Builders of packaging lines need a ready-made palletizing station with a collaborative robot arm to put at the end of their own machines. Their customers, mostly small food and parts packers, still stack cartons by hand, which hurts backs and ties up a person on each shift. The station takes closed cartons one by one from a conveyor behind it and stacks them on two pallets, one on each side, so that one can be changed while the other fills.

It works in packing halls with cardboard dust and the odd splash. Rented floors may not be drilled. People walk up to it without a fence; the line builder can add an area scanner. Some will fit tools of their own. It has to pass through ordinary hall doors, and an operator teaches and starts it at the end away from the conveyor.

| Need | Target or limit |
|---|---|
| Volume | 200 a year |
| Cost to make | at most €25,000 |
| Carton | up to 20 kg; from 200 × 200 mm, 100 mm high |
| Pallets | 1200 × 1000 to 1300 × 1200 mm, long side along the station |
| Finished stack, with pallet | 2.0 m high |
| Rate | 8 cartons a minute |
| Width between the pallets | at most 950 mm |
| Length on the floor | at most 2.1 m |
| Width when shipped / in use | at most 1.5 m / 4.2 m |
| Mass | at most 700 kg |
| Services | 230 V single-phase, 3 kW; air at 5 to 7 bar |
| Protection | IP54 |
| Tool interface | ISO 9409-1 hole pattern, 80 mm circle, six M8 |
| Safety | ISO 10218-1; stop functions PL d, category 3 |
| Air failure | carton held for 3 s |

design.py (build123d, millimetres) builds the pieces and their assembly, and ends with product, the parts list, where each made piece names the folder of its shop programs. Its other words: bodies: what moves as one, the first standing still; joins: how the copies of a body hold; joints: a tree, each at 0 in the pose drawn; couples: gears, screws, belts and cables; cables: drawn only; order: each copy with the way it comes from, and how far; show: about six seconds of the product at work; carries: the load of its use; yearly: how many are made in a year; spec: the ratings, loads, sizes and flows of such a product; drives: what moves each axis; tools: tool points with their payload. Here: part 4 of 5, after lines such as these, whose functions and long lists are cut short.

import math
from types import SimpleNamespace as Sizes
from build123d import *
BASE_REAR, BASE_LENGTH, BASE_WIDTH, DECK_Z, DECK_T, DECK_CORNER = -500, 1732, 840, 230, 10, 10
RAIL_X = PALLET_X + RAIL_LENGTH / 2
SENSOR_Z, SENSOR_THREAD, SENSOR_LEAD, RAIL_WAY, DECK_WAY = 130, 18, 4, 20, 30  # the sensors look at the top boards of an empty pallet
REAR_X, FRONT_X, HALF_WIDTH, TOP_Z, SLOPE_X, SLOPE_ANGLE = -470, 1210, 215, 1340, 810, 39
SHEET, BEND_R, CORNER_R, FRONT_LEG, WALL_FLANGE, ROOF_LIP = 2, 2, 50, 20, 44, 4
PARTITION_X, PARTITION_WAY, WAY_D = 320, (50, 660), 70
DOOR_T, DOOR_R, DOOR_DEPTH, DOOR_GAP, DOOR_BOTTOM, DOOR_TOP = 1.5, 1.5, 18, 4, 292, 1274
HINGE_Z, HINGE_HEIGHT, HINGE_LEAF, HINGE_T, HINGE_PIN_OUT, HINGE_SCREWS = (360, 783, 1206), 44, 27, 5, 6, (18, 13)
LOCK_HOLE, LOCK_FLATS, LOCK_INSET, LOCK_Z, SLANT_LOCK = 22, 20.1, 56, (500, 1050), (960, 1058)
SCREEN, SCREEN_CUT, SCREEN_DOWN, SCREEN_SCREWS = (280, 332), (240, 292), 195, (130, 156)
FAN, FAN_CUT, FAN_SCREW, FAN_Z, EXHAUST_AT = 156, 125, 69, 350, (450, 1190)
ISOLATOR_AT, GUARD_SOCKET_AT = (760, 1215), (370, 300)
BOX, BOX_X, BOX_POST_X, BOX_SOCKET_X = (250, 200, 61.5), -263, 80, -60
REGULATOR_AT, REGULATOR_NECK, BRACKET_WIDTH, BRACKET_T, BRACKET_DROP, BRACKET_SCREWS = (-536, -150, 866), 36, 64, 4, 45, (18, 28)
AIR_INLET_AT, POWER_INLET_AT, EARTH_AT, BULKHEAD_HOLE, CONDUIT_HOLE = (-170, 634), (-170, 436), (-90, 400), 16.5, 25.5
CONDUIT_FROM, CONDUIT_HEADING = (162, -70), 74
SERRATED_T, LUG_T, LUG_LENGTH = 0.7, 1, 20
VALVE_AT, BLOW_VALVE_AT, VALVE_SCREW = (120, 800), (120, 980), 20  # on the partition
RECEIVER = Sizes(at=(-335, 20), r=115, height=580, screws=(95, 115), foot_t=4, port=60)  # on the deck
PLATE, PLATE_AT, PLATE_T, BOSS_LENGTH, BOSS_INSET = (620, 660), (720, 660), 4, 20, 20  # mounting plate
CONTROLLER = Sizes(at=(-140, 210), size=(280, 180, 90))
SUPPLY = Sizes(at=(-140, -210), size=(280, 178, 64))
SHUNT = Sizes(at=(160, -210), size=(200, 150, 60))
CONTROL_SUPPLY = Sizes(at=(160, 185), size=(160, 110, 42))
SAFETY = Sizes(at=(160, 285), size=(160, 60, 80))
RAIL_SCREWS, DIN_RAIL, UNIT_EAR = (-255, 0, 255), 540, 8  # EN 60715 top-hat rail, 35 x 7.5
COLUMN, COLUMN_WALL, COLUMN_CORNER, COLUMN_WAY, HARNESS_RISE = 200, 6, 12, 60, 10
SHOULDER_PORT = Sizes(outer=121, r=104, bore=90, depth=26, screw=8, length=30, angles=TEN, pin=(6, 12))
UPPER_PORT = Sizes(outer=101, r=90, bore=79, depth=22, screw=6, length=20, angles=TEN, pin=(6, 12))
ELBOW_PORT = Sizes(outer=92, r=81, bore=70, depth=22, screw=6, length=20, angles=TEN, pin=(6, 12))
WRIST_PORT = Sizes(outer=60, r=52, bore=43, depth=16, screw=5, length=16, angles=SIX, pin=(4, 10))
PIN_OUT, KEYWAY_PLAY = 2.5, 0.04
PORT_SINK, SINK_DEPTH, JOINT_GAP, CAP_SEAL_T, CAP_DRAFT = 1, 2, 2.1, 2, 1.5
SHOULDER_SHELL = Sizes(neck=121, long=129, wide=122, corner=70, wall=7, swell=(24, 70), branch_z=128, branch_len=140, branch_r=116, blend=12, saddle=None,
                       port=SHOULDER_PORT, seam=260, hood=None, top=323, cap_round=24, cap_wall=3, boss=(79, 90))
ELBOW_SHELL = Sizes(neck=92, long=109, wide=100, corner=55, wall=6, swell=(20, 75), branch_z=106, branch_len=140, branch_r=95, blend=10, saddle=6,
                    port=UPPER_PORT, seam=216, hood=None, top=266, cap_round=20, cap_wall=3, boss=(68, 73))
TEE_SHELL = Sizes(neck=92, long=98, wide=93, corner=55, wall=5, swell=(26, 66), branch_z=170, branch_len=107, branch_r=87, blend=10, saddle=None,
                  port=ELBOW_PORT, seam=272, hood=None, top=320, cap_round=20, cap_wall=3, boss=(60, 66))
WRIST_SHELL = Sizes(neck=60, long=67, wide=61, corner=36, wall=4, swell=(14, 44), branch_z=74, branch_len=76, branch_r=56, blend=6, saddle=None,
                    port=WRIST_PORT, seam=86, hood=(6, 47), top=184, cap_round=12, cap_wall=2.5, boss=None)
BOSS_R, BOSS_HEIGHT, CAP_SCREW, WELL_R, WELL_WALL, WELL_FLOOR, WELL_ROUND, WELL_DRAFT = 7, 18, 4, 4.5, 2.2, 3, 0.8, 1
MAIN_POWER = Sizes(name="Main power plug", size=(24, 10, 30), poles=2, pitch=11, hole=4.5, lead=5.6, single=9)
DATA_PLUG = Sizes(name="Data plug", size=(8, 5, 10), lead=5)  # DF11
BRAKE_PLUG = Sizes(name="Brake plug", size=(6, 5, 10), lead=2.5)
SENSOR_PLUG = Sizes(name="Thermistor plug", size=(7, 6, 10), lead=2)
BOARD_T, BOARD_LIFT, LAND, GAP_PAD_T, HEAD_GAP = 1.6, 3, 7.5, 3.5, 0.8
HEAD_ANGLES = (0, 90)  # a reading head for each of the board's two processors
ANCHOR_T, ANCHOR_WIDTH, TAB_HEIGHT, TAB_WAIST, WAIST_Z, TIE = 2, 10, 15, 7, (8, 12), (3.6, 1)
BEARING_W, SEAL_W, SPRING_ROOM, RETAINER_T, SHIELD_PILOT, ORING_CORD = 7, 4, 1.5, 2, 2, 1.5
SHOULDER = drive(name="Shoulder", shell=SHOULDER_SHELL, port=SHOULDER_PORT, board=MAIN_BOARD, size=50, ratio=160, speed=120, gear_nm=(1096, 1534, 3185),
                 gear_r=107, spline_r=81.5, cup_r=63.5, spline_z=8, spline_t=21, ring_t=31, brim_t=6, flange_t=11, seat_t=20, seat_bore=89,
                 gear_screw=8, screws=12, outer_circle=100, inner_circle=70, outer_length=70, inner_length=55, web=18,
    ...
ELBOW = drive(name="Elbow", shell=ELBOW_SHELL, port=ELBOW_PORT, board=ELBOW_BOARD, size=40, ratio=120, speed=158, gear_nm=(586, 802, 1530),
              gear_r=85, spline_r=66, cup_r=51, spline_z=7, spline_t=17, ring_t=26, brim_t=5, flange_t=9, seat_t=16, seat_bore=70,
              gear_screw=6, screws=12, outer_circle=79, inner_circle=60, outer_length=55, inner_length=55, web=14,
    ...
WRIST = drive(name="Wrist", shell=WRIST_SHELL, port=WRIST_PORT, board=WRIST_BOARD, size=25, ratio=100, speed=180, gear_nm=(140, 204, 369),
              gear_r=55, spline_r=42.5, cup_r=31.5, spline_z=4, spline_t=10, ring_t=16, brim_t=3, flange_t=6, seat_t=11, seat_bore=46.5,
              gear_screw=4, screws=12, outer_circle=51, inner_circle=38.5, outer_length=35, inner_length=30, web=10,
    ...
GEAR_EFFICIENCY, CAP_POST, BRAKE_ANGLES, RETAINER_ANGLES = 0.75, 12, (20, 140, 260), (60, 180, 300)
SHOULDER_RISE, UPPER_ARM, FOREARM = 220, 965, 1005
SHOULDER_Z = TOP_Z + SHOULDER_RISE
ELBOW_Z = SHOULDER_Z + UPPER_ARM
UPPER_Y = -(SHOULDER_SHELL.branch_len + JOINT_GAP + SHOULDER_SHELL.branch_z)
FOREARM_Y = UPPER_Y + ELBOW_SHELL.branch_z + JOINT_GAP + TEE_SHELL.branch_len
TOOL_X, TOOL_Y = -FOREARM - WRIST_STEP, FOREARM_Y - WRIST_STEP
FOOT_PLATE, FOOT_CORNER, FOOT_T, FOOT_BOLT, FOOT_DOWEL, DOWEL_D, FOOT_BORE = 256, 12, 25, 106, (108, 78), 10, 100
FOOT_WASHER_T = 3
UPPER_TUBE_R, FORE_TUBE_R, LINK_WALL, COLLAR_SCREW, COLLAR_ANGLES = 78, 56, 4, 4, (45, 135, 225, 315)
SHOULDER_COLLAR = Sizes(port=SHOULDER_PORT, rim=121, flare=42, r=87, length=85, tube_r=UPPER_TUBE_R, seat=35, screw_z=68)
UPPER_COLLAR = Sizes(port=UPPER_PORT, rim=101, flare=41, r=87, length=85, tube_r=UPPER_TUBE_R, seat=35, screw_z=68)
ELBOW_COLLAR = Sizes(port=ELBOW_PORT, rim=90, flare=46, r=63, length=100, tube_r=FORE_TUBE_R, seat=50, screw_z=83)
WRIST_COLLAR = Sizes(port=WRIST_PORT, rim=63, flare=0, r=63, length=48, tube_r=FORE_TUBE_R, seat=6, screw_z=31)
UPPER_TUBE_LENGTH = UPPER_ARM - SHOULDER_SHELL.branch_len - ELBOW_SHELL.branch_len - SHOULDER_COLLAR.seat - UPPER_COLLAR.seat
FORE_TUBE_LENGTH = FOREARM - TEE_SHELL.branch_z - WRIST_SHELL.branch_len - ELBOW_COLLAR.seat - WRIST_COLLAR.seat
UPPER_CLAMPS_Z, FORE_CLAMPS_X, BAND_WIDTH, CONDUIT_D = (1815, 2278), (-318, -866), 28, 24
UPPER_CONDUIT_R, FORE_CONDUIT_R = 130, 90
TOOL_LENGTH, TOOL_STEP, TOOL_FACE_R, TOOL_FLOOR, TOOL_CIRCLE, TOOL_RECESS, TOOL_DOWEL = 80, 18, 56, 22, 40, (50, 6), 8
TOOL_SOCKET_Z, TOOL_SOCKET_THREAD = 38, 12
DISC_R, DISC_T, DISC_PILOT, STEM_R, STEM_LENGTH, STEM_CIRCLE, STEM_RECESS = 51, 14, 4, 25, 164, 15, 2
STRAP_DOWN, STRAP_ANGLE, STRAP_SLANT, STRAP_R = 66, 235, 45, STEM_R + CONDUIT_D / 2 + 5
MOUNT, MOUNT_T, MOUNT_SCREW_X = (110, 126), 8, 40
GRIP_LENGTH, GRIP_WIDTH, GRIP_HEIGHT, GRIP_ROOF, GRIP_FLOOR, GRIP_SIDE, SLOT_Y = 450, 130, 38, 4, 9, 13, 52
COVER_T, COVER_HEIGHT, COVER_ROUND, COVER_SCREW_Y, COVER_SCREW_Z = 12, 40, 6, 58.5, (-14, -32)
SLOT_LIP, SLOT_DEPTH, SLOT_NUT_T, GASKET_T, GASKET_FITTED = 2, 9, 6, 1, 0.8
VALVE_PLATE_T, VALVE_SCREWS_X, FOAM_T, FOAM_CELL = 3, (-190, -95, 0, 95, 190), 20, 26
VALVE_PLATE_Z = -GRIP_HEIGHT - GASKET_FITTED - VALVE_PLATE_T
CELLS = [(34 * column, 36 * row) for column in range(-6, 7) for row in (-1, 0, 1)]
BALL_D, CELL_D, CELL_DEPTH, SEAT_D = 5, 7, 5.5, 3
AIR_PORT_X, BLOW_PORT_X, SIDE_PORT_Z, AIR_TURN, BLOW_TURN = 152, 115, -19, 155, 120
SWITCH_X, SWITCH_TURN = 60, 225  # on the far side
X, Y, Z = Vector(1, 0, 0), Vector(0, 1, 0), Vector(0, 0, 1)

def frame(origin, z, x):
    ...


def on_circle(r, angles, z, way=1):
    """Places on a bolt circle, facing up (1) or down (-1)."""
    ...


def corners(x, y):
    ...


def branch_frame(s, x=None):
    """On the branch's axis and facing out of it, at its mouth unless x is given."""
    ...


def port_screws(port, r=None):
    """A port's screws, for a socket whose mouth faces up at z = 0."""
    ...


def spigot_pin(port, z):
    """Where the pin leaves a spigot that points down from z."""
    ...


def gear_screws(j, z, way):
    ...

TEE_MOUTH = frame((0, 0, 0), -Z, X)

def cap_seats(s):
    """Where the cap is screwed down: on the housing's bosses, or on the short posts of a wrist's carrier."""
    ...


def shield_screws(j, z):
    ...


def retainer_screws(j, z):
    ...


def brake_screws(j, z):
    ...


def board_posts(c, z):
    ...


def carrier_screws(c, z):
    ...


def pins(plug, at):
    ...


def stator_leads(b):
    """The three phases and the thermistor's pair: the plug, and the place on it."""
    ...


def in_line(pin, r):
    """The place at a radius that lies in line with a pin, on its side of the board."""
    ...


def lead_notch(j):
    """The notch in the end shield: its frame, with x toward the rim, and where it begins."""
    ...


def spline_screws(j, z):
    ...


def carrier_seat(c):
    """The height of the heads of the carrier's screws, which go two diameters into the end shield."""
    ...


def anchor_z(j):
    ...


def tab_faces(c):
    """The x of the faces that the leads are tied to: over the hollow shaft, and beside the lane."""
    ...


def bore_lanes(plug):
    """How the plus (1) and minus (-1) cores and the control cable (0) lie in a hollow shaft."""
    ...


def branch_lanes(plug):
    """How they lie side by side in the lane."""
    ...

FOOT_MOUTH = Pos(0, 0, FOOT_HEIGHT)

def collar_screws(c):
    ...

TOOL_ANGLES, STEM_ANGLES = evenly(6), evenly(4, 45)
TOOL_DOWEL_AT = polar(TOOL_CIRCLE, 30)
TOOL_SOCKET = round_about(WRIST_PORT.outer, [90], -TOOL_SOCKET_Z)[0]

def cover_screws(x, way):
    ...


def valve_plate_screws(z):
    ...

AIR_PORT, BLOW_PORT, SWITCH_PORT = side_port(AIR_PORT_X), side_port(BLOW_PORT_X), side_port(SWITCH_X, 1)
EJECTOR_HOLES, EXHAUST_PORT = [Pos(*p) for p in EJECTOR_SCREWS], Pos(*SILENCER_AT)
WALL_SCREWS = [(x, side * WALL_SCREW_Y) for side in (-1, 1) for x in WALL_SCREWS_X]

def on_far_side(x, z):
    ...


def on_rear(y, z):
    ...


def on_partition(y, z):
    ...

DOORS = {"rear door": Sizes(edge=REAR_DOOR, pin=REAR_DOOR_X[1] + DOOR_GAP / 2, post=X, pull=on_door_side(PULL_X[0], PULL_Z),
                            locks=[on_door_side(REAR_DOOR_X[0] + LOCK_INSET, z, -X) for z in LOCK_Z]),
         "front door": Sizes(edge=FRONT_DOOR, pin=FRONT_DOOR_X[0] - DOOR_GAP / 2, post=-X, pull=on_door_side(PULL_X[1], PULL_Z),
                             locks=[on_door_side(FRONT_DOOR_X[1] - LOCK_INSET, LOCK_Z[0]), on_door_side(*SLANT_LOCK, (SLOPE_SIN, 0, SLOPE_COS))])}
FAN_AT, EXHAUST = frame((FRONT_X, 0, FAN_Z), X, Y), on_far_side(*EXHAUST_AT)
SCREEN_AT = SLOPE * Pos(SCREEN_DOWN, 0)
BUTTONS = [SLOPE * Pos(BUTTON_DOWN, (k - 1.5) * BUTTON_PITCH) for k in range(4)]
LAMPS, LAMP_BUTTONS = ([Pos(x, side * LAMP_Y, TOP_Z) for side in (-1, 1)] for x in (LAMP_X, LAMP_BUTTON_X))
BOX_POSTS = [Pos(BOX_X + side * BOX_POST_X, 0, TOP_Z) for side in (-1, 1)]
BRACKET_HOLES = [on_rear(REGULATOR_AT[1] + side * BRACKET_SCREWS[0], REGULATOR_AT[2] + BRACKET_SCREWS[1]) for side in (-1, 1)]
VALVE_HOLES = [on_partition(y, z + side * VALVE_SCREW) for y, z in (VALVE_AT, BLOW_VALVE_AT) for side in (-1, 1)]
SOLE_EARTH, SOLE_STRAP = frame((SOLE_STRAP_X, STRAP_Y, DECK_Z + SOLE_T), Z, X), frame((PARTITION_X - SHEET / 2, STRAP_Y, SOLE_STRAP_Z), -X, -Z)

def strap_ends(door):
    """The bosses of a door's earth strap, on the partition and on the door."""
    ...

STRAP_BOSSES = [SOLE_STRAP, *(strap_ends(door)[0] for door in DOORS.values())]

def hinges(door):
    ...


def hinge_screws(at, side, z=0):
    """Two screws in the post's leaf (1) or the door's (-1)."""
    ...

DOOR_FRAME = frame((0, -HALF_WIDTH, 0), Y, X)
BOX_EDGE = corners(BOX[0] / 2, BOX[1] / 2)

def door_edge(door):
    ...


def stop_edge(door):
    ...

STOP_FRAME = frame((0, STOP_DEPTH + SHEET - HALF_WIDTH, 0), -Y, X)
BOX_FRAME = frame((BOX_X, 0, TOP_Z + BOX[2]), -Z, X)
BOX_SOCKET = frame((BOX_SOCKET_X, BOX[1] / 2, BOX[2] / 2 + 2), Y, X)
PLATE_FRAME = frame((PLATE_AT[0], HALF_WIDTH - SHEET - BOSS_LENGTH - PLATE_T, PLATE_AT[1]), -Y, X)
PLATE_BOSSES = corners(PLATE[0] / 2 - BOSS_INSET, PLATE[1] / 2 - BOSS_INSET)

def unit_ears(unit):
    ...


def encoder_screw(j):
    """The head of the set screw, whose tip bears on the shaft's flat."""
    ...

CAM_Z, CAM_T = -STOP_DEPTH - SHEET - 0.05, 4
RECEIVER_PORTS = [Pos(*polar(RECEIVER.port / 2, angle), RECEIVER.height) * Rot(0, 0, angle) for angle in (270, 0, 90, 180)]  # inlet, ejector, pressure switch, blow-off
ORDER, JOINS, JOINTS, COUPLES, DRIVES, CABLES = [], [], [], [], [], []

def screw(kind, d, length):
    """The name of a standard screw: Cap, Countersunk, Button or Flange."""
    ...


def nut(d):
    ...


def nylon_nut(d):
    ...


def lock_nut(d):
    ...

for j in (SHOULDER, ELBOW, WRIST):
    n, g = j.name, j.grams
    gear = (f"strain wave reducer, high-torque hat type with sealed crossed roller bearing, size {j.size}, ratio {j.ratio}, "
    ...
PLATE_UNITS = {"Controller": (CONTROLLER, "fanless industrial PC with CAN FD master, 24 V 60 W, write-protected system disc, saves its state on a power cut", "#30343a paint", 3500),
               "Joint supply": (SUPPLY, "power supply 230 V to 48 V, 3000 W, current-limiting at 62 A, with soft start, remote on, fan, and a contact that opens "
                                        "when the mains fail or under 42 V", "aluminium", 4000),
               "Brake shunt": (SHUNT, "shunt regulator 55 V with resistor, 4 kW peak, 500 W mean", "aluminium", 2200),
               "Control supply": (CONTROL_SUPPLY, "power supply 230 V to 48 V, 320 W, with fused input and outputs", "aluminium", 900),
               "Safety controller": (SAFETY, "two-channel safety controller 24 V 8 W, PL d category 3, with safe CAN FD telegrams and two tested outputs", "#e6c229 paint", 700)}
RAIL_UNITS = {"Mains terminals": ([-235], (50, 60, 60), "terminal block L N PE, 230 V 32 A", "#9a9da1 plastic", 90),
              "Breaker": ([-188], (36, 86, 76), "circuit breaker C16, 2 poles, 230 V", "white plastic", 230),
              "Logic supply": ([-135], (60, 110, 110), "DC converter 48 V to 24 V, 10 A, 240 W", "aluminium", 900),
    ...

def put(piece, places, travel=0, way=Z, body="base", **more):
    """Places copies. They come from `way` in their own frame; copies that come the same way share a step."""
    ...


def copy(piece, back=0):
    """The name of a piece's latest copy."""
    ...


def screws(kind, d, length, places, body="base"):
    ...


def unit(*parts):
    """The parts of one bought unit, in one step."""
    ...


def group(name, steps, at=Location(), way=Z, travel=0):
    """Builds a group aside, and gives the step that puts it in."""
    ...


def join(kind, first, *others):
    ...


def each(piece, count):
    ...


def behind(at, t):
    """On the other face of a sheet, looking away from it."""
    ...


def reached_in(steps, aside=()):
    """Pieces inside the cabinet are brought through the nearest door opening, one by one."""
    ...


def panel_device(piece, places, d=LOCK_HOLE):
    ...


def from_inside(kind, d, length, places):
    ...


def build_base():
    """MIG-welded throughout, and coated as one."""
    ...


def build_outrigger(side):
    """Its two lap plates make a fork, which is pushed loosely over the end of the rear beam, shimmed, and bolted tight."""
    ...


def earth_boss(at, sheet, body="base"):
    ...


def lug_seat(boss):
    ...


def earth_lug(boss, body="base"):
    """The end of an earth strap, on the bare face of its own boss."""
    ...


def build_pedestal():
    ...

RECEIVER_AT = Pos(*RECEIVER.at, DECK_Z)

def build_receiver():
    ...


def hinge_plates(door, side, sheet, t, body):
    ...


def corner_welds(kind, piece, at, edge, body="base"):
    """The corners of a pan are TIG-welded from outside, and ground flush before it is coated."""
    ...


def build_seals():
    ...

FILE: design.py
def build_shell():
    """TIG-welded at the corners and ground flush; the hinge plates are spot-welded."""
    here = Location()
    steps = put("Door wall", here)
    for name, door in DOORS.items():
        stop = f"{name.capitalize()} stop"
        steps += hinge_plates(door, 1, "Door wall", SHEET, "base")
        steps += group(f"{name} stop", put(stop, STOP_FRAME) + corner_welds("Stop", stop, STOP_FRAME, stop_edge(door)), STOP_FRAME, -Z, 30)
        join("weld", stop, "Door wall")
    boss_steps = put("Far wall", here) + put("Weld boss", [PLATE_FRAME * Pos(x, y, -PLATE_T - BOSS_LENGTH) for x, y in PLATE_BOSSES], 30)
    join("weld", "Far wall", *each("Weld boss", 4))
    partition = put("Partition", here) + [step for at in STRAP_BOSSES for step in earth_boss(at, "Partition")]
    steps += group("partition", partition, way=Y, travel=30) + group("far side", boss_steps, way=Y, travel=60)
    steps += put("Rear wall", here, 30, -X) + put("Front wall", here, 90, X) + put("Top panel", here, 400)
    for wall in ("Partition", "Rear wall", "Front wall", "Top panel"):
        join("weld", wall, "Door wall", "Far wall")
    join("weld", "Top panel", "Rear wall", "Front wall")
    steps = group("shell", steps, travel=1150)
    for x, y in WALL_SCREWS:  # those at the rear come round the receiver
        steps += reached_in(screws("Flange", 6, 10, [Pos(x, y, DECK_Z + SHEET)]), [2 * RECEIVER.r * X] if x < 0 else [])
    return steps


def build_switchgear():
    steps = put("Mounting plate", PLATE_FRAME) + put("DIN rail", PLATE_FRAME, 20) + screws("Button", 4, 6, [PLATE_FRAME * Pos(x, 0, 1) for x in RAIL_SCREWS])
    for name, (u, *_) in PLATE_UNITS.items():
        at = PLATE_FRAME * Pos(*u.at)
        steps += put(name, at, 20) + screws("Cap", 4, 6, [at * Pos(x, y, 2) for x, y in unit_ears(u)])
    for name, (xs, *_) in RAIL_UNITS.items():
        steps += put(name, [PLATE_FRAME * Pos(x, 0) for x in xs], 20)
        for clipped in each(name, len(xs)):
            join("snap", clipped, "DIN rail")
    return group("switchgear", steps, PLATE_FRAME, travel=420) + screws("Flange", 6, 10, [PLATE_FRAME * Pos(x, y) for x, y in PLATE_BOSSES])


CONDUIT_ELBOW = Pos(*CONDUIT_FROM, TOP_Z) * Rot(0, 0, CONDUIT_HEADING)
EARTH_LUG_AT = frame((PARTITION_X + SHEET / 2 + SERRATED_T, *EARTH_AT), X, Z)


def build_fittings():
    steps = unit(put("Touch screen", SCREEN_AT, 60), put("Screen glass", SCREEN_AT))
    join("glue", "Screen glass", "Touch screen")
    steps += from_inside("Cap", 4, 8, [SCREEN_AT * Pos(x, y) for x, y in corners(*SCREEN_SCREWS)])
    steps += panel_device("Stop button", BUTTONS[:1]) + panel_device("Push button", BUTTONS[1:] + LAMP_BUTTONS) + panel_device("Pallet lamp", LAMPS)
    for name, at in (("Filter fan", FAN_AT), ("Exhaust filter", EXHAUST)):
        steps += put(name, at, 60) + from_inside("Cap", 4, 8, [at * Pos(x, y) for x, y in corners(FAN_SCREW, FAN_SCREW)])
    steps += reached_in(put("Isolator switch", on_far_side(*ISOLATOR_AT), 20, -Z)) + put("Isolator knob", on_far_side(*ISOLATOR_AT), 20)
    steps += panel_device("Guard socket", [on_far_side(*GUARD_SOCKET_AT)], d=16)
    steps += panel_device("Power inlet", [on_rear(*POWER_INLET_AT)], d=25) + panel_device("Air bulkhead", [on_rear(*AIR_INLET_AT)], d=16)
    steps += panel_device("Conduit elbow", [CONDUIT_ELBOW], d=25)
    steps += put("Regulator bracket", Pos(REGULATOR_AT), 20, -X) + screws("Cap", 5, 14, [at * Pos(0, 0, BRACKET_T) for at in BRACKET_HOLES])
    steps += reached_in(put(nylon_nut(5), [behind(at, SHEET) for at in BRACKET_HOLES], 15))
    steps += unit(put("Filter regulator", Pos(REGULATOR_AT), 50, -Z), put("Regulator bowl", Pos(REGULATOR_AT))) + put("Regulator nut", Pos(REGULATOR_AT), 50)
    steps += reached_in(put("Air valve", on_partition(*VALVE_AT), 20) + put("Blow-off valve", on_partition(*BLOW_VALVE_AT), 20)) + from_inside("Cap", 4, 8, VALVE_HOLES)
    earth = on_partition(*EARTH_AT)
    steps += reached_in(put("Earth stud", earth, 20) + put("Serrated washer", behind(earth, SHEET), 20) + put("Earth lug", EARTH_LUG_AT, 20)
                        + put(nut(6), EARTH_LUG_AT * Pos(0, 0, LUG_T), 20))
    steps += reached_in([step for at in STRAP_BOSSES for step in earth_lug(at)])
    steps += reached_in(put("Partition grommet", on_partition(*PARTITION_WAY), 10)) + put("Box grommet", Pos(BOX_X, 0, TOP_Z), 10)
    box = put("Service box", BOX_FRAME) + corner_welds("Box", "Service box", BOX_FRAME, BOX_EDGE)
    box += put("Service socket", BOX_FRAME * BOX_SOCKET, 30) + put(lock_nut(LOCK_HOLE), behind(BOX_FRAME * BOX_SOCKET, DOOR_T), 30)
    box += put("Box post", BOX_POSTS, 70, -Z) + screws("Button", 5, 10, [at * Pos(0, 0, BOX[2]) for at in BOX_POSTS])
    return steps + group("service box", box, travel=30) + from_inside("Button", 5, 10, BOX_POSTS)


def build_door(name, door):
    leaf = name.capitalize()
    steps, fixing = put(leaf, DOOR_FRAME, body=name) + corner_welds("Door", leaf, DOOR_FRAME, door_edge(door), name), []
    steps += hinge_plates(door, -1, leaf, DOOR_T, name) + put("Door pull", door.pull, 25, body=name)
    join("snap", "Door pull", leaf)
    steps += earth_boss(strap_ends(door)[1], leaf, name) + earth_lug(strap_ends(door)[1], name)
    for at in hinges(door):
        steps += unit(put("Door leaf", at, 15, body=name), put("Post leaf", at)) + screws("Countersunk", 5, 12, hinge_screws(at, -1, HINGE_T), name)
        fixing += screws("Countersunk", 5, 12, hinge_screws(at, 1, HINGE_T))
    for k, place in enumerate(door.locks, 1):  # the locks stand open; a quarter turn brings each cam behind its door stop
        lock, at = f"{name} lock {k}", place * Rot(0, 0, -90)
        steps += unit(put("Lock housing", at, 35, body=name), put("Lock barrel", at, body=lock)) + put(lock_nut(LOCK_HOLE), behind(at, DOOR_T), 30, body=name)
        steps += put("Lock cam", at, 10, -Z, lock) + screws("Button", 5, 10, [behind(at, CAM_T - CAM_Z)], lock)
        JOINTS.append({"name": lock, "type": "hinge", "on": name, "moves": lock, "at": list(at.position), "axis": [0, -1, 0], "range": [0, 90],
                       "holds_by": [copy("Lock housing"), copy("Lock barrel")]})
    # Both doors hang on one post, so only one of them can be folded right back at a time
    JOINTS.insert(0, {"name": name, "type": "hinge", "on": "base", "moves": name, "at": [door.pin, -HALF_WIDTH - HINGE_PIN_OUT, HINGE_Z[1]],
                      "axis": [0, 0, door.post.X], "range": [0, 175], "holds_by": "hand"})
    return group(name, steps, way=-Y, travel=60) + fixing


def plugs(b):
    """A board's connectors and their places."""
    return [(b.bore_plug, b.bore_power), (b.branch_plug, b.branch_power), (DATA_PLUG, b.bore_data), (DATA_PLUG, b.branch_data),
            (b.motor_plug, b.motor), (BRAKE_PLUG, b.brake), (SENSOR_PLUG, b.sensor)]


def port_pin(port, at, z, piece, body):
    d, length = port.pin
    steps = put(f"Port pin {d}", at * spigot_pin(port, z)[0] * Pos(0, 0, PIN_OUT - length), length, body=body)
    join("press", f"Port pin {d}", piece)
    return steps


def close_shell(name, s, at, body):
    """The cap goes on last, when the harness is plugged."""
    steps = put(f"{name} cap seal", at, 70, body=body) + put(f"{name} cap", at, 110, body=body)
    join("glue", f"{name} cap seal", "Elbow tee" if s is TEE_SHELL else f"{name} housing")
    return steps + put(screw("Cap", CAP_SCREW, 12), [at * p * Pos(0, 0, WELL_FLOOR) for p in cap_seats(s)], 75, body=body)


def fit_anchor(axis):
    """The anchor's two posts hold the board down, with the other screws; at the wrist, all three posts go on up to the cap."""
    j, c, body = axis.drive, axis.drive.board.carrier, axis.housing
    on_board, under, over = ([axis.at * p for p in board_posts(c, z)] for z in (j.board_z + BOARD_T, anchor_z(j), anchor_z(j) + ANCHOR_T))
    steps = put(f"{c.name} anchor post", [on_board[0], on_board[-1]] if j.shell.boss else on_board, 20, body=body)
    steps += put(f"{c.name} cable anchor", axis.at * Pos(0, 0, anchor_z(j)), 40, body=body)
    axis.anchor = copy(f"{c.name} cable anchor")
    if j.shell.boss:
        return steps + screws("Cap", c.post, 8, [over[0], *on_board[1:-1], over[-1]], body)
    return steps + put("Post washer", under[1], 20, body=body) + put("Cap post", over, 20, body=body)

def tie_leads(axis):
    """The harness is plugged and tied with the joint in the middle of its range, and 10 of slack between each two anchors."""
    j, b, steps = axis.drive, axis.drive.board, []
    bore, branch = (f"{'Heavy' if plug is MAIN_POWER else 'Light'} {way} tie" for plug, way in ((b.bore_plug, "bore"), (b.branch_plug, "branch")))
    for name, x, turn in zip(("Tool lead tie" if axis.output == "tool" else bore, branch), tab_faces(b.carrier), (180, 0)):
        steps += put(name, axis.at * Pos(x, 0, anchor_z(j) + sum(WAIST_Z) / 2) * Rot(0, 0, turn), body=axis.housing, in_place="tied")
        join("tie", name, axis.anchor)
    return steps


def build_joint(axis):
    """A motor cartridge, its gear and its board in a housing. Gives the steps of the joint, and those that close it."""
    j, at, out = axis.drive, axis.at, axis.at * Rot(0, 0, axis.turn)
    n, b, c, fixed, output, rotor = j.name, j.board, j.board.carrier, axis.housing, axis.output, f"{axis.name} rotor"

    def part(piece, travel=0, way=Z, body=fixed, place=at):
        return put(f"{n} {piece}", place, travel, way, body)

    def bearing(piece, z, travel, way, body):
        return unit(part(f"{piece} outer ring", travel, way, place=at * Pos(0, 0, z)), part(f"{piece} inner ring", body=body, place=at * Pos(0, 0, z)))

    def ring_of(size, places, body=fixed, place=at):
        return screws("Cap", *size, [place * p for p in places], body)

    # Each bearing is pressed on by its inner ring, with the shaft's other end on the press table. The shaft then guides the magnets into the stator.
    shaft = part("rotor shaft", body=rotor) + bearing("bearing", j.seat_z - BEARING_W, j.seat_z, -Z, rotor)
    shaft += part("felt seal", 10, -Z, rotor)  # it keeps the gear's grease from creeping along the output tube
    join("press", f"{n} rotor shaft", f"{n} bearing inner ring")
    motor = part("motor casing") + group(f"{axis.name} shaft", shaft, at, Z, j.shield_z + 5)
    motor += part("bearing retainer", j.tail_z - j.seat_z + 5) + put(screw("Cap", 3, 8), [at * p for p in retainer_screws(j, j.seat_z + RETAINER_T)], j.shield_z, body=fixed)
    motor += part("stator", j.tail_z - j.seat_z) + part("rotor", j.tail_z - j.seat_z, body=rotor) + bearing("bearing", j.rear_bearing_z, 60, Z, rotor)
    join("glue", f"{n} stator", f"{n} motor casing")
    join("glue", f"{n} rotor shaft", f"{n} rotor", f"{n} felt seal")
    join("press", f"{n} rotor shaft", f"{n} bearing inner ring")
    motor += part("wave spring", 50, place=at * Pos(0, 0, j.rear_bearing_z + BEARING_W)) + part("end shield", 55) + ring_of(j.shield_screw, shield_screws(j, j.rim_z))
    motor += unit(part("brake", 40), part("brake disc", body=rotor)) + ring_of(j.brake_screw, brake_screws(j, j.brake_z + j.brake_t))
    motor += part("motor encoder ring", 15, body=rotor) + put("Encoder set screw", at * encoder_screw(j), 10, body=rotor)
    motor += part("shaft seal", j.seat_z, -Z)  # last, over a sleeve that covers the flat
    join("press", f"{n} motor casing", f"{n} shaft seal")
    motor += part("O-ring", 60, -Z) + unit(part("flexspline", 70, -Z), part("wave generator", body=rotor), part("circular spline", body=output, place=out),
                                           part("roller outer ring"), part("roller inner ring", body=output, place=out))
    join("glue", f"{n} rotor shaft", f"{n} wave generator")

    steps = part("housing") + group(f"{axis.name} cartridge", motor, at, -Z, j.board_z + 5)
    steps += put(screw("Cap", j.gear_screw, j.outer_length), [at * p for p in gear_screws(j, j.ring_z + 1, -1)], j.seat_z + 25, body=fixed)
    flange_steps = part("output flange", body=output, place=out) + part("output tube", 30, body=output, place=out)
    flange_steps += port_pin(j.port, out, -JOINT_GAP, f"{n} output flange", output)
    join("press", f"{n} output tube", f"{n} output flange")
    flange_steps += part("cable bush", 15, body=output, place=behind(out, -j.cup_z))
    join("press", f"{n} cable bush", f"{n} output tube")
    steps += group(f"{axis.name} flange", flange_steps, at, -Z, j.end_z + 5) + ring_of((j.gear_screw, j.inner_length), spline_screws(j, j.cup_z), output, out)
    # The ring nut clamps bearing and encoder ring on the tube; the bearing's outer ring floats in the carrier.
    steps += part("output encoder ring", 80, body=output, place=out) + put(f"{c.name} carrier", at * Pos(0, 0, j.rim_z), 100, body=fixed)
    steps += put(screw("Cap", *c.screw), [at * p for p in carrier_screws(c, j.rim_z + carrier_seat(c))], 70, body=fixed)
    steps += bearing("tube bearing", j.plate_z, 30, Z, output) + part("ring nut", 20, body=output, place=out * Pos(0, 0, j.nut_z))
    steps += part("cable bush", 15, body=output, place=out * Pos(0, 0, j.end_z))
    join("press", f"{n} cable bush", f"{n} output tube")
    steps += put(f"{c.name} gap pad", at * Pos(*c.pad_at, j.plate_z + c.t), 20, body=fixed)
    join("glue", f"{c.name} gap pad", f"{c.name} carrier")
    board = at * Pos(0, 0, j.board_z)
    fitted = put(b.name, board, body=fixed) + put(f"{c.name} reading head", [board * Rot(0, 0, angle) for angle in HEAD_ANGLES], 10, -Z, fixed)
    join("solder", b.name, *each(f"{c.name} reading head", len(HEAD_ANGLES)))
    for plug, spot in plugs(b):
        fitted += put(plug.name, board * Pos(*spot, BOARD_T), 10, body=fixed)
        join("solder", plug.name, b.name)
    steps += group(f"{axis.name} board", fitted, at, Z, 70)
    steps += fit_anchor(axis)
    steps += part("gap ring", 35, -Z, output) + part("gap sponge", 35, -Z, output)

    line = {"type": "hinge", "at": list(at.position), "axis": axis.way}
    base_side, far_side = (output, fixed) if axis.housing_moves else (fixed, output)
    JOINTS.append({"name": axis.name, "on": base_side, "moves": far_side, "range": list(axis.range), **line})
    JOINTS.append({"name": rotor, "on": fixed, "moves": rotor, **line})
    COUPLES.append({"follows": rotor, "drive": axis.name, "ratio": (j.ratio + 1) * (-1 if axis.housing_moves else 1), "unit": True,
                    "between": [copy(f"{n} wave generator"), copy(f"{n} flexspline" if axis.housing_moves else f"{n} circular spline")]})
    rated, peak = (round(nm * j.ratio * GEAR_EFFICIENCY) for nm in j.motor_nm)
    # The controller holds each motor to its rated power, so the rated torque is there up to about half the top speed
    DRIVES.append({"joint": axis.name, "by": [copy(f"{n} stator"), copy(f"{n} rotor")], "rated": rated, "peak": peak, "speed": j.speed, "brake": True})
    return steps, tie_leads(axis) + close_shell(n, j.shell, at, fixed)


def port_ring(port, mouth, body):
    return screws("Countersunk", port.screw, port.length, [mouth * p for p in port_screws(port)], body)


def build_link(name, tube, at, first, second, length, clamp, clamps, reach, body):
    """A tube, bonded and screwed into its two collars, with the conduit's clamps."""
    (near, a), (far, b) = first, second
    far_end = at * frame((0, 0, a.seat + length + b.seat), -Z, X)
    steps = put(tube, at * Pos(0, 0, a.seat), body=body)
    for place in clamps:
        steps += unit(put(f"{clamp} band clamp", place, length, body=body), put(f"{clamp} conduit holder", place * Pos(reach, 0), body=body))
        join("clamp", f"{clamp} band clamp", tube)
    for piece, c, place in ((near, a, at), (far, b, far_end)):
        flush = c.r - PORT_SINK - c.tube_r + LINK_WALL
        steps += put(piece, place, 60, -Z, body) + screws("Countersunk", COLLAR_SCREW, flush, [place * p for p in collar_screws(c)], body)
        steps += port_pin(c.port, place, 0, piece, body)
        join("glue", piece, tube)
    return group(name, steps, at, Z, 40)


TOOL_AT = Pos(TOOL_X, TOOL_Y, ELBOW_Z - WRIST_SHELL.branch_z - JOINT_GAP)
DISC_AT = TOOL_AT * Pos(0, 0, -TOOL_LENGTH)
STEM_AT = DISC_AT * Pos(0, 0, STEM_RECESS - DISC_T)
GRIPPER_AT = STEM_AT * Pos(0, 0, -STEM_LENGTH - MOUNT_T)
STRAP_AT = STEM_AT * Pos(0, 0, -STRAP_DOWN) * Rot(0, 0, STRAP_ANGLE)
AIR_ELBOW, BLOW_ELBOW, VACUUM_SWITCH = AIR_PORT * Rot(0, 0, AIR_TURN), BLOW_PORT * Rot(0, 0, BLOW_TURN), SWITCH_PORT * Rot(0, 0, SWITCH_TURN)


def build_gripper():
    def part(piece, places, travel=0, way=Z):
        return put(piece, [GRIPPER_AT * p for p in (places if isinstance(places, list) else [places])], travel, way, "tool")

    here, underside = Location(), Pos(0, 0, VALVE_PLATE_Z)
    steps = part("Gripper body", here) + part("Ejector", here, 100, X)
    steps += part(screw("Cap", 4, 12), EJECTOR_HOLES, 15) + part("Silencer", EXHAUST_PORT, 15)
    steps += part("Air elbow", AIR_ELBOW, 25) + part("Blow-off elbow", BLOW_ELBOW, 15) + part("Vacuum switch", VACUUM_SWITCH, 15)
    for x, y in corners(MOUNT_SCREW_X, SLOT_Y):
        steps += part("Slot nut", Pos(x, y, 0), GRIP_LENGTH / 2, math.copysign(1, x) * X)
    for angle in (0, 180):
        end = Rot(0, 0, angle) * Pos(GRIP_LENGTH / 2, 0)
        steps += part("Gripper gasket", end, 10, X) + part("Gripper end", end * Pos(GASKET_FITTED, 0), 10, X)
        steps += part(screw("Cap", 4, 16), [end * p for p in cover_screws(GASKET_FITTED + COVER_T - 5, 1)], 25)
    resting = VALVE_PLATE_Z + VALVE_PLATE_T + math.sqrt(BALL_D ** 2 - SEAT_D ** 2) / 2
    steps += part("Valve gasket", Pos(0, 0, -GRIP_HEIGHT - GASKET_T), 10, -Z) + part("Check ball", [Pos(x, y, resting) for x, y in CELLS], 10, -Z)
    steps += part("Valve plate", underside, 10, -Z) + part(screw("Countersunk", 4, 10), valve_plate_screws(VALVE_PLATE_Z), 12)
    steps += part("Foam pad", underside, 10, -Z)
    join("glue", "Foam pad", "Valve plate")
    stem = put("Stem", STEM_AT, body="tool") + put("Stem disc", DISC_AT, 10, body="tool")
    stem += screws("Countersunk", 6, 30, [DISC_AT * p for p in on_circle(STEM_CIRCLE, STEM_ANGLES, DISC_PILOT)], "tool")
    fixing = group("stem", stem, way=-Z, travel=20) + screws("Cap", 8, 25, [DISC_AT * p for p in on_circle(TOOL_CIRCLE, TOOL_ANGLES, -DISC_T, -1)], "tool")
    fixing += put("Conduit strap", STRAP_AT, body="tool", in_place="wound") + part("Gripper mount", here, 10, -Z)
    join("tie", "Conduit strap", "Stem")
    fixing += part(screw("Countersunk", 6, 20), on_circle(STEM_CIRCLE, STEM_ANGLES, 0, -1), 25)
    return fixing + group("gripper", steps, way=-Z, travel=20) + part(screw("Cap", 6, 16), [Pos(x, y, MOUNT_T) for x, y in corners(MOUNT_SCREW_X, SLOT_Y)], 20)


def arm_axis(name, j, origin, z, x, housing, output, way, span, turn=0, housing_moves=False):
    return Sizes(name=name, drive=j, at=frame(origin, z, x), housing=housing, output=output, way=way, range=span, turn=turn, housing_moves=housing_moves)


# The ranges are those of the bare arm. The controller keeps it clear of cabinet, base and floor
FULL = (-175, 175)
J1 = arm_axis("J1", SHOULDER, (0, 0, SHOULDER_Z - SHOULDER_SHELL.branch_z), Z, -Y, "shoulder", "base", [0, 0, 1], FULL, 90, housing_moves=True)
J2 = arm_axis("J2", SHOULDER, (0, UPPER_Y + SHOULDER_SHELL.branch_z, SHOULDER_Z), -Y, Z, "upper arm", "shoulder", [0, 1, 0], FULL, 180, housing_moves=True)
J3 = arm_axis("J3", ELBOW, (0, UPPER_Y + ELBOW_SHELL.branch_z, ELBOW_Z), -Y, -Z, "upper arm", "forearm", [0, 1, 0], (90 - 170, 90 + 170), -90)
J4 = arm_axis("J4", WRIST, (-FOREARM, FOREARM_Y - WRIST_SHELL.branch_z, ELBOW_Z), Y, X, "forearm", "wrist 1", [0, 1, 0], FULL, 180)
J5 = arm_axis("J5", WRIST, (-FOREARM - WRIST_SHELL.branch_z, TOOL_Y, ELBOW_Z), X, Y, "wrist 1", "wrist 2", [1, 0, 0], FULL, -90)  # a housing of its own beside the forearm
J6 = arm_axis("J6", WRIST, (TOOL_X, TOOL_Y, ELBOW_Z - WRIST_SHELL.branch_z), Z, X, "wrist 2", "tool", [0, 0, 1], FULL)
TEE_AT = frame((-TEE_SHELL.branch_z, FOREARM_Y, ELBOW_Z), X, -Y)
UPPER_CLAMPS = [Pos(0, UPPER_Y, z) for z in UPPER_CLAMPS_Z]
FORE_CLAMPS = [frame((x, FOREARM_Y, ELBOW_Z), -X, Z) for x in FORE_CLAMPS_X]


def build_arm():
    caps = []

    def mouth(axis):
        return axis.at * branch_frame(axis.drive.shell)

    def joint(axis, way):
        steps, closing = build_joint(axis)
        caps.extend(closing)
        return group(axis.name, steps, axis.at, way, 60)

    foot = Pos(0, 0, TOP_Z)
    seats = [foot * Pos(x, y, FOOT_T) for x, y in corners(FOOT_BOLT, FOOT_BOLT)]
    steps = put("Arm foot", foot, 30) + put("Foot washer", seats, 10) + screws("Cap", 16, 50, [at * Pos(0, 0, FOOT_WASHER_T) for at in seats])
    steps += joint(J1, Z) + port_ring(SHOULDER_PORT, foot * FOOT_MOUTH, "base")
    steps += joint(J2, Z) + port_ring(SHOULDER_PORT, mouth(J1), "shoulder")
    steps += build_link("upper link", "Upper arm tube", mouth(J2), ("Shoulder collar", SHOULDER_COLLAR), ("Upper collar", UPPER_COLLAR), UPPER_TUBE_LENGTH,
                        "Upper arm", UPPER_CLAMPS, UPPER_CONDUIT_R, "upper arm") + port_ring(SHOULDER_PORT, mouth(J2), "upper arm")
    steps += joint(J3, -X) + port_ring(UPPER_PORT, mouth(J3), "upper arm")
    steps += put("Elbow tee", TEE_AT, 40, -X, "forearm") + port_ring(ELBOW_PORT, TEE_AT * branch_frame(TEE_SHELL), "forearm")
    caps += close_shell("Tee", TEE_SHELL, TEE_AT, "forearm")
    steps += build_link("fore link", "Forearm tube", TEE_AT * TEE_MOUTH, ("Elbow collar", ELBOW_COLLAR), ("Wrist collar", WRIST_COLLAR), FORE_TUBE_LENGTH,
                        "Forearm", FORE_CLAMPS, FORE_CONDUIT_R, "forearm") + port_ring(ELBOW_PORT, TEE_AT * TEE_MOUTH, "forearm")
    for axis in (J4, J5, J6):
        steps += joint(axis, -X) + port_ring(WRIST_PORT, mouth(axis), axis.housing)
    flange_steps = put("Tool flange", TOOL_AT, body="tool") + put("Tool socket", TOOL_AT * TOOL_SOCKET, 20, body="tool")
    flange_steps += put("Tool dowel", DISC_AT * Pos(*TOOL_DOWEL_AT, -10), 15, -Z, "tool")
    join("press", "Tool dowel", "Tool flange")
    return steps + group("tool flange", flange_steps, way=-Z, travel=30) + port_ring(WRIST_PORT, TOOL_AT, "tool") + caps


main_line = build_base() + build_pedestal() + build_receiver() + build_shell() + build_fittings() + build_switchgear() + build_seals() + build_arm() + build_gripper()
for name, door in DOORS.items():
    main_line += build_door(name, door)
main_line += build_outrigger(-1) + build_outrigger(1)
ORDER += main_line

# ================================================================ cables and hoses
#
# Rails
#   230 V 16 A: inlet, terminals, isolator, breaker, then the joint supply and the control supply. There is no battery: the isolator leaves all dead.
#       The PE terminal grips the rail, and so earths the mounting plate; from it a wire goes to the stud on the partition.
#       Straps earth the pedestal, with base and arm, and both doors.
#   48 V 62 A: joint supply, electronic fuse, two contactors in series, bus terminals; from there the brake shunt, and the six bridges one after the other
#       (FEP wire, 2 x 10 mm2 and 80 A plugs up to the elbow; behind the 20 A fuse on the elbow's board, 2 x 2.5 mm2 and 30 A plugs).
#       The controller plans each move to 2400 W (50 A) in all, slower near full stretch, and within what the pad's grip bears.
#       A short draws the supply's 62 A, and the fuse latches off at 60 A in 20 ms. The safety
#       controller also compares the fuse's current with the sum that the boards report, and opens the contactors if 4 A are missing.
#   48 V 6.7 A: control supply; from there the logic supply, and the control cable by way of the safety relay. The load is about 200 W.
#   24 V 10 A: logic supply, then the safety relay with the safety controller, and the controller with screen and IO module.
# Control cable, six loose cores in a braid, from the safety relay through all boards: CAN FD pair, ground, and 48 V as LOGIC, TORQUE and BRAKES (1.3 A).
# Through the joints all cores have strands of 0.08, and twist between two anchors: the ties on neighbouring boards, the column's grommet under J1,
#   and the tool socket's gland beyond J6.
# Each joint: its board drives the motor (three FEP cores of 6 mm2 for peaks of 75 A at the shoulder and 51 A at the elbow, of 0.75 mm2 for 15 A
#   at the wrist) and the brake (two-core lead, low-side switches); it reads the winding's thermistor (two-core lead), and both encoder rings by two heads.
# Limits: on each board a drive processor and a monitor, each with a head, a clock and a bus transceiver of its own, send position, speed and torque
#   every 2 ms, in telegrams with a counter and a checksum. Both channels of the safety controller work out the tool's place, speed and force, and trip
#   the safety relay on a limit, a mismatch or a missing telegram. Unless both scanners on the guard socket report their areas clear, the limits are
#   250 mm/s and 140 N; the desk is always out of bounds. Either processor alone can also end its own joint's torque and set its brake.
# Stop: the stop button, each device on the guard socket and the safety controller have two channels each into the safety relay. It tells the controller to brake, and
#   after 0.4 s, whatever the controller does, it cuts TORQUE, BRAKES and both contactors; on a trip of the safety controller it cuts them at once.
#   TORQUE is the gate drivers' only supply; BRAKES is the brake coils' only supply, and enables the gate drivers. So either line alone ends the torque
#   and sets the brakes, and nothing that a motor feeds back can hold a brake open. The latching air valve stays as it is, so the carton is kept.
# Power cut: the joint supply's contact, or the fuse's, makes the safety relay cut at once. Apart from that, each board drops its brake without any
#   software when its bus falls under 36 V, and the control supply dies with the mains.
# Reset: the desk's second button, taken only if both mirror contacts show open. The joint supply is held off while the contactors close, and then
#   ramps up; TORQUE and BRAKES follow when its contact has closed. The control supply isn't touched by this.
# Freeing a person: no brake can open without torque. While the desk's last button is held, with the stop button pulled out, the arm is powered as by
#   a reset, and the motors take its weight before the brakes open. It then stands, and yields to a hand or is raised from the screen. The safety
#   controller sets the brakes again above 50 mm/s, or when the button is let go. Without mains they stay set; a wrist's slips at 500 N on the gripper.
# IO module: inputs from three push buttons, two pallet sensors, the vacuum switch and the pressure switch; outputs to two lamps, the fan and both valves.
# Only the 48 V pair, the motors' phases and the earth wires are drawn core by core; each other line is a sheathed cable with all its cores
# Air, 6 bar: filter-regulator, bulkhead, non-return valve, receiver, air valve, then inside the conduit, beside the vacuum switch's lead, to the ejector.
#   To let go, the air valve shuts, and the blow-off valve fills the gripper's chamber by the orange hose: 0.8 L in about 0.2 s.
#   If the supply fails, the pressure switch reports it at 4 bar, and the receiver runs the ejector for about 4 s more, in which the arm sets the carton down.

BEND = 3.3  # cable bends, in diameters
RED, GREEN, BLUE, ORANGE, YELLOW, PLAIN = "#b3261e rubber", "#2f9e44 rubber", "#2436b8 plastic", "#d9662b rubber", "#d6b91c rubber", "black rubber"
EARTH = "#7fae22 rubber"


def spots(at, *points, body="base"):
    return [(body, (at * Pos(*p)).position) for p in points]


def cable(d, finish, *legs):
    """A cable along straight runs, with an arc at each corner."""
    route = [spot for leg in legs for spot in leg]
    ways = [(b[1] - a[1]).normalized() for a, b in zip(route, route[1:])]
    through = [(*route[0], ways[0])]
    for (body, corner), a, b in zip(route[1:], ways, ways[1:]):
        lead = d * max(BEND * math.tan(math.radians(a.get_angle(b) / 2)), 1)
        through += [(body, corner - a * lead, a), (body, corner + b * lead, b)] if a.get_angle(b) > 1 else [(body, corner, a)]
    through.append((*route[-1], ways[-1]))
    kept = [p for p, q in zip(through, through[1:] + [None]) if q is None or (q[1] - p[1]).length > 2]
    CABLES.append({"d": d, "finish": finish, "through": [[body, [round(v, 1) for v in at], [round(v, 3) for v in way]] for body, at, way in kept]})


def hose(d, finish, *points):
    """A hose that hangs in free curves: body, place and heading."""
    CABLES.append({"d": d, "finish": finish, "through": [[body, [round(v, 1) for v in at], [round(v, 3) for v in Vector(way).normalized()]] for body, at, way in points]})


def arch(axis, start, end, plug, over=0, tied=False):
    """Up from a place in a joint's frame, past its tie if it has one, over, and down into a plug."""
    top = axis.drive.board_z + BOARD_T + plug.size[2]
    high = max(top, (anchor_z(axis.drive) + WAIST_Z[1]) * tied) + BEND * plug.lead + 1 + over
    return spots(axis.at, (*start, high), (*end, high), (*end, top), body=axis.housing)


def strand(plug, power, data, pole):
    """The plus (1) or minus (-1) core of the 48 V pair, or the control cable (0): its lanes, and its place on a board."""
    lanes = {"lane": bore_lanes(plug)[pole], "beside": branch_lanes(plug)[pole]}
    if not pole:
        return Sizes(plug=DATA_PLUG, over=0, pin=data, **lanes)
    return Sizes(plug=plug, over=lanes["beside"], pin=pins(plug, power)[pole > 0], **lanes)


def by_bore(axis, pole):
    """From the output flange through the hollow shaft, along the anchor's inner tab, to the board."""
    j, b = axis.drive, axis.drive.board
    core = strand(b.bore_plug, b.bore_power, b.bore_data, pole)
    lane = core.lane[0] + b.carrier.anchor.plug.lead - b.bore_plug.lead, core.lane[1]
    return (spots(axis.at, (*lane, j.cup_z), body=axis.output) + spots(axis.at, (*lane, j.track_z), body=axis.housing)
            + arch(axis, lane, core.pin, core.plug, tied=True))


def branch_strand(axis, pole):
    b = axis.drive.board
    return strand(b.branch_plug, b.branch_power, b.branch_data, pole)


def by_branch(axis, pole):
    """From the branch, up between motor casing and housing, along the anchor's outer tab, to the board."""
    j, core = axis.drive, branch_strand(axis, pole)
    lane = j.board.carrier.anchor.lane, core.beside
    return spots(axis.at, (*lane, j.shell.branch_z), (*lane, j.board_z), body=axis.housing) + arch(axis, lane, core.pin, core.plug, core.over, tied=True)


def hop(near, far, pole):
    """From one joint's board through its hollow shaft, straight into the branch of the next, and up to that one's board."""
    bore, branch = by_bore(near, pole), by_branch(far, pole)
    along, (body, corner) = near.at.z_axis.direction, branch[0]
    return [*bore[::-1], (body, bore[0][1] + along * along.dot(corner - bore[0][1])), *branch[1:]]


def round_board(axis, plug, pin, start, z):
    """Out between the carrier's legs and round the board's edge, so that the board lifts off once it is unplugged."""
    lane = in_line(pin, axis.drive.board.r + plug.lead + 3)
    return spots(axis.at, *start, (*lane, z), body=axis.housing) + arch(axis, lane, pin, plug)


def wire_arm():
    for axis in (J1, J2, J3, J4, J5, J6):
        j, b = axis.drive, axis.drive.board
        for (plug, pin), aside in zip(stator_leads(b), b.notch.row):
            way, z = tuple((lead_notch(j)[0] * Pos(b.notch.r, aside)).position)[:2], j.brake_z + BEND * plug.lead
            cable(plug.lead, PLAIN if plug is SENSOR_PLUG else YELLOW, round_board(axis, plug, pin, [(*way, j.stator_z + j.stator_t), (*way, z)], z))
        z = j.brake_z + 0.4 * j.brake_t
        cable(BRAKE_PLUG.lead, PLAIN, round_board(axis, BRAKE_PLUG, b.brake, [(*in_line(b.brake, j.brake_r), z)], z))
    for pole, finish in ((1, RED), (-1, PLAIN), (0, GREEN)):
        heavy, light = branch_strand(J1, pole), branch_strand(J4, pole)
        big, small, aside = heavy.plug.lead, light.plug.lead, 2 * heavy.beside
        y, z = PARTITION_WAY[0] + aside, PARTITION_WAY[1] + HARNESS_RISE
        tap, lane = (terminal("Bus terminals", 1, 8 * pole, 62), 100 + 6 * pole) if pole else (terminal("Safety relay", 1, -24, 80), 80)
        source = spots(PLATE_FRAME, tap, (tap[0], lane, tap[2]), (tap[0], lane, PLATE_FRAME.position.Y - y), (-290, lane, PLATE_FRAME.position.Y - y))
        up = by_bore(J1, pole)
        mouth = up[0][1]
        cable(big, finish, source, spots(Location(), (PLATE_AT[0] - 340, y, z), (mouth.X, y, z), (mouth.X, y, z + 200), (mouth.X, mouth.Y, TOP_Z - 100)), up)
        cable(big, finish, hop(J2, J1, pole))
        cable(big, finish, by_branch(J2, pole)[::-1], by_branch(J3, pole))
        elbow = by_bore(J3, pole)[::-1]
        cable(small, finish, elbow, [("forearm", Vector(elbow[-1][1].X, FOREARM_Y, elbow[-1][1].Z))], by_branch(J4, pole))
        cable(small, finish, hop(J4, J5, pole))
        cable(small, finish, hop(J5, J6, pole))
    x, y = branch_strand(J6, 0).lane
    cable(DATA_PLUG.lead, GREEN, by_bore(J6, 0)[::-1], spots(TOOL_AT, (x, y, -TOOL_SOCKET_Z), (x, WRIST_PORT.outer - 24, -TOOL_SOCKET_Z), body="tool"))


def terminal(name, end, dx=0, z=35, k=0):
    """On the top (1) or the bottom (-1) of a unit on the rail."""
    xs, size = RAIL_UNITS[name][:2]
    return xs[k] + dx, end * size[1] / 2, z


def on_face(name, dx, y):
    xs, size = RAIL_UNITS[name][:2]
    return xs[0] + dx, y, size[2]


def edge_of(unit, end):
    return unit.at[1] + end * unit.size[1] / 2


def left_of(unit):
    return unit.at[0] - unit.size[0] / 2


def link(d, finish, a, b, lane):
    """Between two terminals of the mounting plate, by a lane along the rail."""
    cable(d, finish, spots(PLATE_FRAME, a, (a[0], lane, a[2]), (b[0], lane, b[2]), b))


def to_device(d, start, at, tail, lane_y, reach=60):
    """From the front of a unit on the plate, across the compartment, into the tail of a panel device."""
    (_, a), (_, near), (_, end) = spots(PLATE_FRAME, start)[0], *spots(at, (0, 0, -tail - reach), (0, 0, -tail))
    cable(d, PLAIN, [("base", p) for p in (a, Vector(a.X, lane_y, a.Z), near, end)])


def to_rear(d, finish, start, lane, *points):
    """From the plate through the partition's grommet."""
    (_, a), (y, z) = spots(PLATE_FRAME, start)[0], (PARTITION_WAY[0] + lane[0], PARTITION_WAY[1] + lane[1])
    cable(d, finish, [("base", a)], spots(Location(), (a.X, y, a.Z), (PARTITION_X + 50, y, z), (PARTITION_X - 60, y, z), *points))


def straight(d, finish, a, y):
    """From a terminal on the rail to the unit above or below it."""
    cable(d, finish, spots(PLATE_FRAME, a, (a[0], y, a[2])))


def wire_mains():
    (iy, iz), (wy, wz), mains = POWER_INLET_AT, PARTITION_WAY, terminal("Mains terminals", -1, -12)
    cable(9, PLAIN, spots(Location(), (REAR_X + 26, iy, iz), (200, iy, iz), (200, iy, wz - 18), (200, wy, wz - 18), (385, wy, wz - 18)),
          spots(PLATE_FRAME, (-335, -95, 137), (-335, -95, mains[2]), (mains[0], -95, mains[2]), mains))
    earth = terminal("Mains terminals", -1, 12, 20)
    cable(4, EARTH, spots(PLATE_FRAME, earth, (earth[0], -108, 20), (-350, -108, 20)), spots(EARTH_LUG_AT, (70, 0, 40), (45, 0, 3), (LUG_LENGTH, 0, 3)))
    cable(4, EARTH, spots(lug_seat(SOLE_STRAP), (LUG_LENGTH, 0, 3), (70, 0, 3)), spots(lug_seat(SOLE_EARTH), (100, 0, 3), (LUG_LENGTH, 0, 3)))
    for name, door in DOORS.items():  # each strap hangs in a loop that lets its door open
        fixed, swinging = (lug_seat(at) for at in strap_ends(door))
        cable(4, EARTH, spots(fixed, (LUG_LENGTH, 0, 3), (110, 0, 3)), spots(swinging, (110, 0, 3), (LUG_LENGTH, 0, 3), body=name))
    for name, lane, dx, z in (("Mains terminals", 105, -8, 12), ("Breaker", 95, 8, 22)):
        a, x = terminal(name, 1, z=z), ISOLATOR_AT[0] - PLATE_AT[0] + dx
        cable(7, PLAIN, spots(PLATE_FRAME, a, (a[0], lane, z), (x, lane, z), (x, ISOLATOR_AT[1] - PLATE_AT[1] - 30, z)))
    straight(7, PLAIN, terminal("Breaker", -1), edge_of(SUPPLY, 1))
    a, y = terminal("Breaker", -1, 10, 50), CONTROL_SUPPLY.at[1] + 30
    cable(7, PLAIN, spots(PLATE_FRAME, a, (a[0], -75, 50), (a[0], -75, 115), (30, -75, 115), (30, y, 115), (30, y, 33), (left_of(CONTROL_SUPPLY), y, 33)))


def wire_power():
    d = MAIN_POWER.lead
    straight(d, RED, terminal("Joint fuse", -1), edge_of(SUPPLY, 1))
    link(d, RED, terminal("Joint fuse", 1, z=45), terminal("Contactor", 1, z=45), 68)
    link(d, RED, terminal("Contactor", -1, z=45), terminal("Contactor", -1, z=45, k=1), -68)
    link(d, RED, terminal("Contactor", 1, z=45, k=1), terminal("Bus terminals", 1, 8, 45), 68)
    link(d, PLAIN, (-20, edge_of(SUPPLY, 1), 25), terminal("Bus terminals", -1, -8, 25), -95)
    for finish, dx, z in ((RED, 8, 45), (PLAIN, 0, 36)):  # the shunt stays on the bridges when the contactors open
        straight(4.6, finish, terminal("Bus terminals", -1, dx, z), edge_of(SHUNT, 1))
    straight(5, RED, terminal("Safety relay", 1, 0, 30), edge_of(CONTROL_SUPPLY, -1))
    link(5, RED, terminal("Logic supply", 1, 15, 36), (95, edge_of(CONTROL_SUPPLY, -1), 36), 100)
    straight(5, RED, terminal("Logic supply", 1, -15), edge_of(CONTROLLER, -1))
    link(4, RED, terminal("Logic supply", -1, 0, 92), terminal("Safety relay", -1, 16, 92), -92)

def wire_signals():
    for k in (0, 1):  # coil and mirror contact
        link(4, PLAIN, terminal("Contactor", -1, 16, 75, k), terminal("Safety relay", -1, -12 - 12 * k, 75), -80 + 10 * k)
    link(4, PLAIN, (-45, edge_of(SUPPLY, 1), 56), terminal("Safety relay", -1, 0, 56), -100)  # remote on
    link(4, PLAIN, (-60, edge_of(SUPPLY, 1), 12), terminal("Safety relay", -1, 16, 12), -100)  # mains and bus are good
    link(4, PLAIN, terminal("Joint fuse", -1, 0, 62), terminal("Safety relay", -1, 28, 62), -84)  # the fuse's contact and current
    straight(6, PLAIN, terminal("Safety relay", 1, 24, 66), edge_of(SAFETY, -1))  # 24 V, both outputs, the button, the guard and the fuse's current
    straight(5, GREEN, terminal("Safety relay", 1, 12, 66), edge_of(SAFETY, -1))  # the arm's bus
    cable(5, GREEN, spots(PLATE_FRAME, (0, SAFETY.at[1], 50), (left_of(SAFETY), SAFETY.at[1], 50)))
    for start, a in ((135, terminal("Safety relay", 1, -12, 70)), (160, terminal("IO module", 1, z=52))):
        cable(5, GREEN, spots(PLATE_FRAME, (0, start, a[2]), (a[0], start, a[2]), a))
    cable(6, PLAIN, spots(PLATE_FRAME, (-40, edge_of(CONTROLLER, 1), 70), (-40, 420, 70)), spots(SCREEN_AT, (0, 60, -110), (0, 60, -45)))
    stop, reset, start, release = BUTTONS
    for dx, at, lane_y in ((-24, stop, -60), (-8, reset, -30), (8, release, 45)):
        to_device(5, on_face("Safety relay", dx, 10), at, 34, lane_y)
    to_device(5, on_face("Safety relay", 0, -10), on_far_side(*GUARD_SOCKET_AT), 20, 45, reach=130)
    io = [on_face("IO module", x, y) for y in (14, 0, -14) for x in (-33, -11, 11, 33)]
    for first, at, lane_y in zip(io, [*LAMPS, *LAMP_BUTTONS, start], (10, 50, 20, 40, 0)):
        to_device(4, first, at, 34, lane_y)
    to_device(4, io[11], FAN_AT, 50, 30)
    for first, side in zip(io[9:11], (-1, 1)):
        (_, a), y = spots(PLATE_FRAME, first)[0], SENSOR_LEAD * side
        cable(SENSOR_LEAD, PLAIN, [("base", a)], spots(Location(), (a.X, y, a.Z), (RAIL_X, y, 300), (RAIL_X, y, SENSOR_Z), (RAIL_X, side * (BASE_WIDTH / 2 - 55), SENSOR_Z)))
    (vy, vz), (cx, cy), box_z = VALVE_AT, CONDUIT_FROM, TOP_Z + BOX[2] / 2 - 2
    to_rear(4, PLAIN, io[8], (-14, -12), (230, vy, vz + 65), (PARTITION_X - 34, vy, vz + 65))
    to_rear(4, PLAIN, io[5], (10, -8), (240, 70, 760), (240, vy, BLOW_VALVE_AT[1] + 65), (PARTITION_X - 34, vy, BLOW_VALVE_AT[1] + 65))
    to_rear(4, PLAIN, io[7], (-24, -4), (cx + 6, cy, 760), (cx + 6, cy, TOP_Z - 12))
    switch = [tuple((RECEIVER_AT * RECEIVER_PORTS[2] * Pos(x, 0, 16)).position) for x in (100, 26)]
    to_rear(4, PLAIN, io[6], (20, -6), (200, 185, 700), (-200, 185, switch[0][2]), *switch)
    to_rear(5, GREEN, (-260, 140, 90), (-20, 12), (180, -130, 900), (BOX_X, -130, 1100), (BOX_X, 0, 1250), (BOX_X, 0, box_z),
            (BOX_X + BOX_SOCKET_X, -30, box_z), (BOX_X + BOX_SOCKET_X, 24 - BOX[1] / 2, box_z))


def lay_air():
    here, (vy, vz), face, (cx, cy), (ay, az) = Location(), VALVE_AT, PARTITION_X - 37, CONDUIT_FROM, AIR_INLET_AT
    inlet, outlet = (RECEIVER_AT * port for port in RECEIVER_PORTS[:2])
    x, y, z = REGULATOR_AT
    hose(10, BLUE, ("base", (x - 26, y - 38, z - 34), (-1, 0, -0.3)), ("base", (x - 74, y - 30, z - 140), -Z), ("base", (REAR_X - 18, ay, az), X))
    cable(10, BLUE, spots(here, (REAR_X + 22, ay, az), (RECEIVER.at[0], ay, az)), spots(inlet, (inlet.position.Y - ay, 0, 16), (26, 0, 16)))
    cable(10, BLUE, spots(outlet, (26, 0, 16), (90, 0, 16)), spots(here, (-130, 150, vz - 25), (150, 150, vz - 25), (200, vy, vz - 25), (face, vy, vz - 25)))
    cable(10, BLUE, spots(here, (face, vy, vz + 20), (200, vy, vz + 20), (cx - 3, cy, 950), (cx - 3, cy, TOP_Z - 12)))
    (vy, vz), spare = BLOW_VALVE_AT, RECEIVER_AT * RECEIVER_PORTS[3]
    cable(10, BLUE, spots(spare, (26, 0, 16), (66, 0, 16)),
          spots(here, (spare.position.X - 66, spare.position.Y, vz - 25), (-130, 150, vz - 25), (150, 150, vz - 25), (200, vy, vz - 25), (face, vy, vz - 25)))
    cable(6, ORANGE, spots(here, (face, vy, vz + 20), (200, vy, vz + 20), (cx + 3, cy + 5.6, 1150), (cx + 3, cy + 5.6, TOP_Z - 12)))
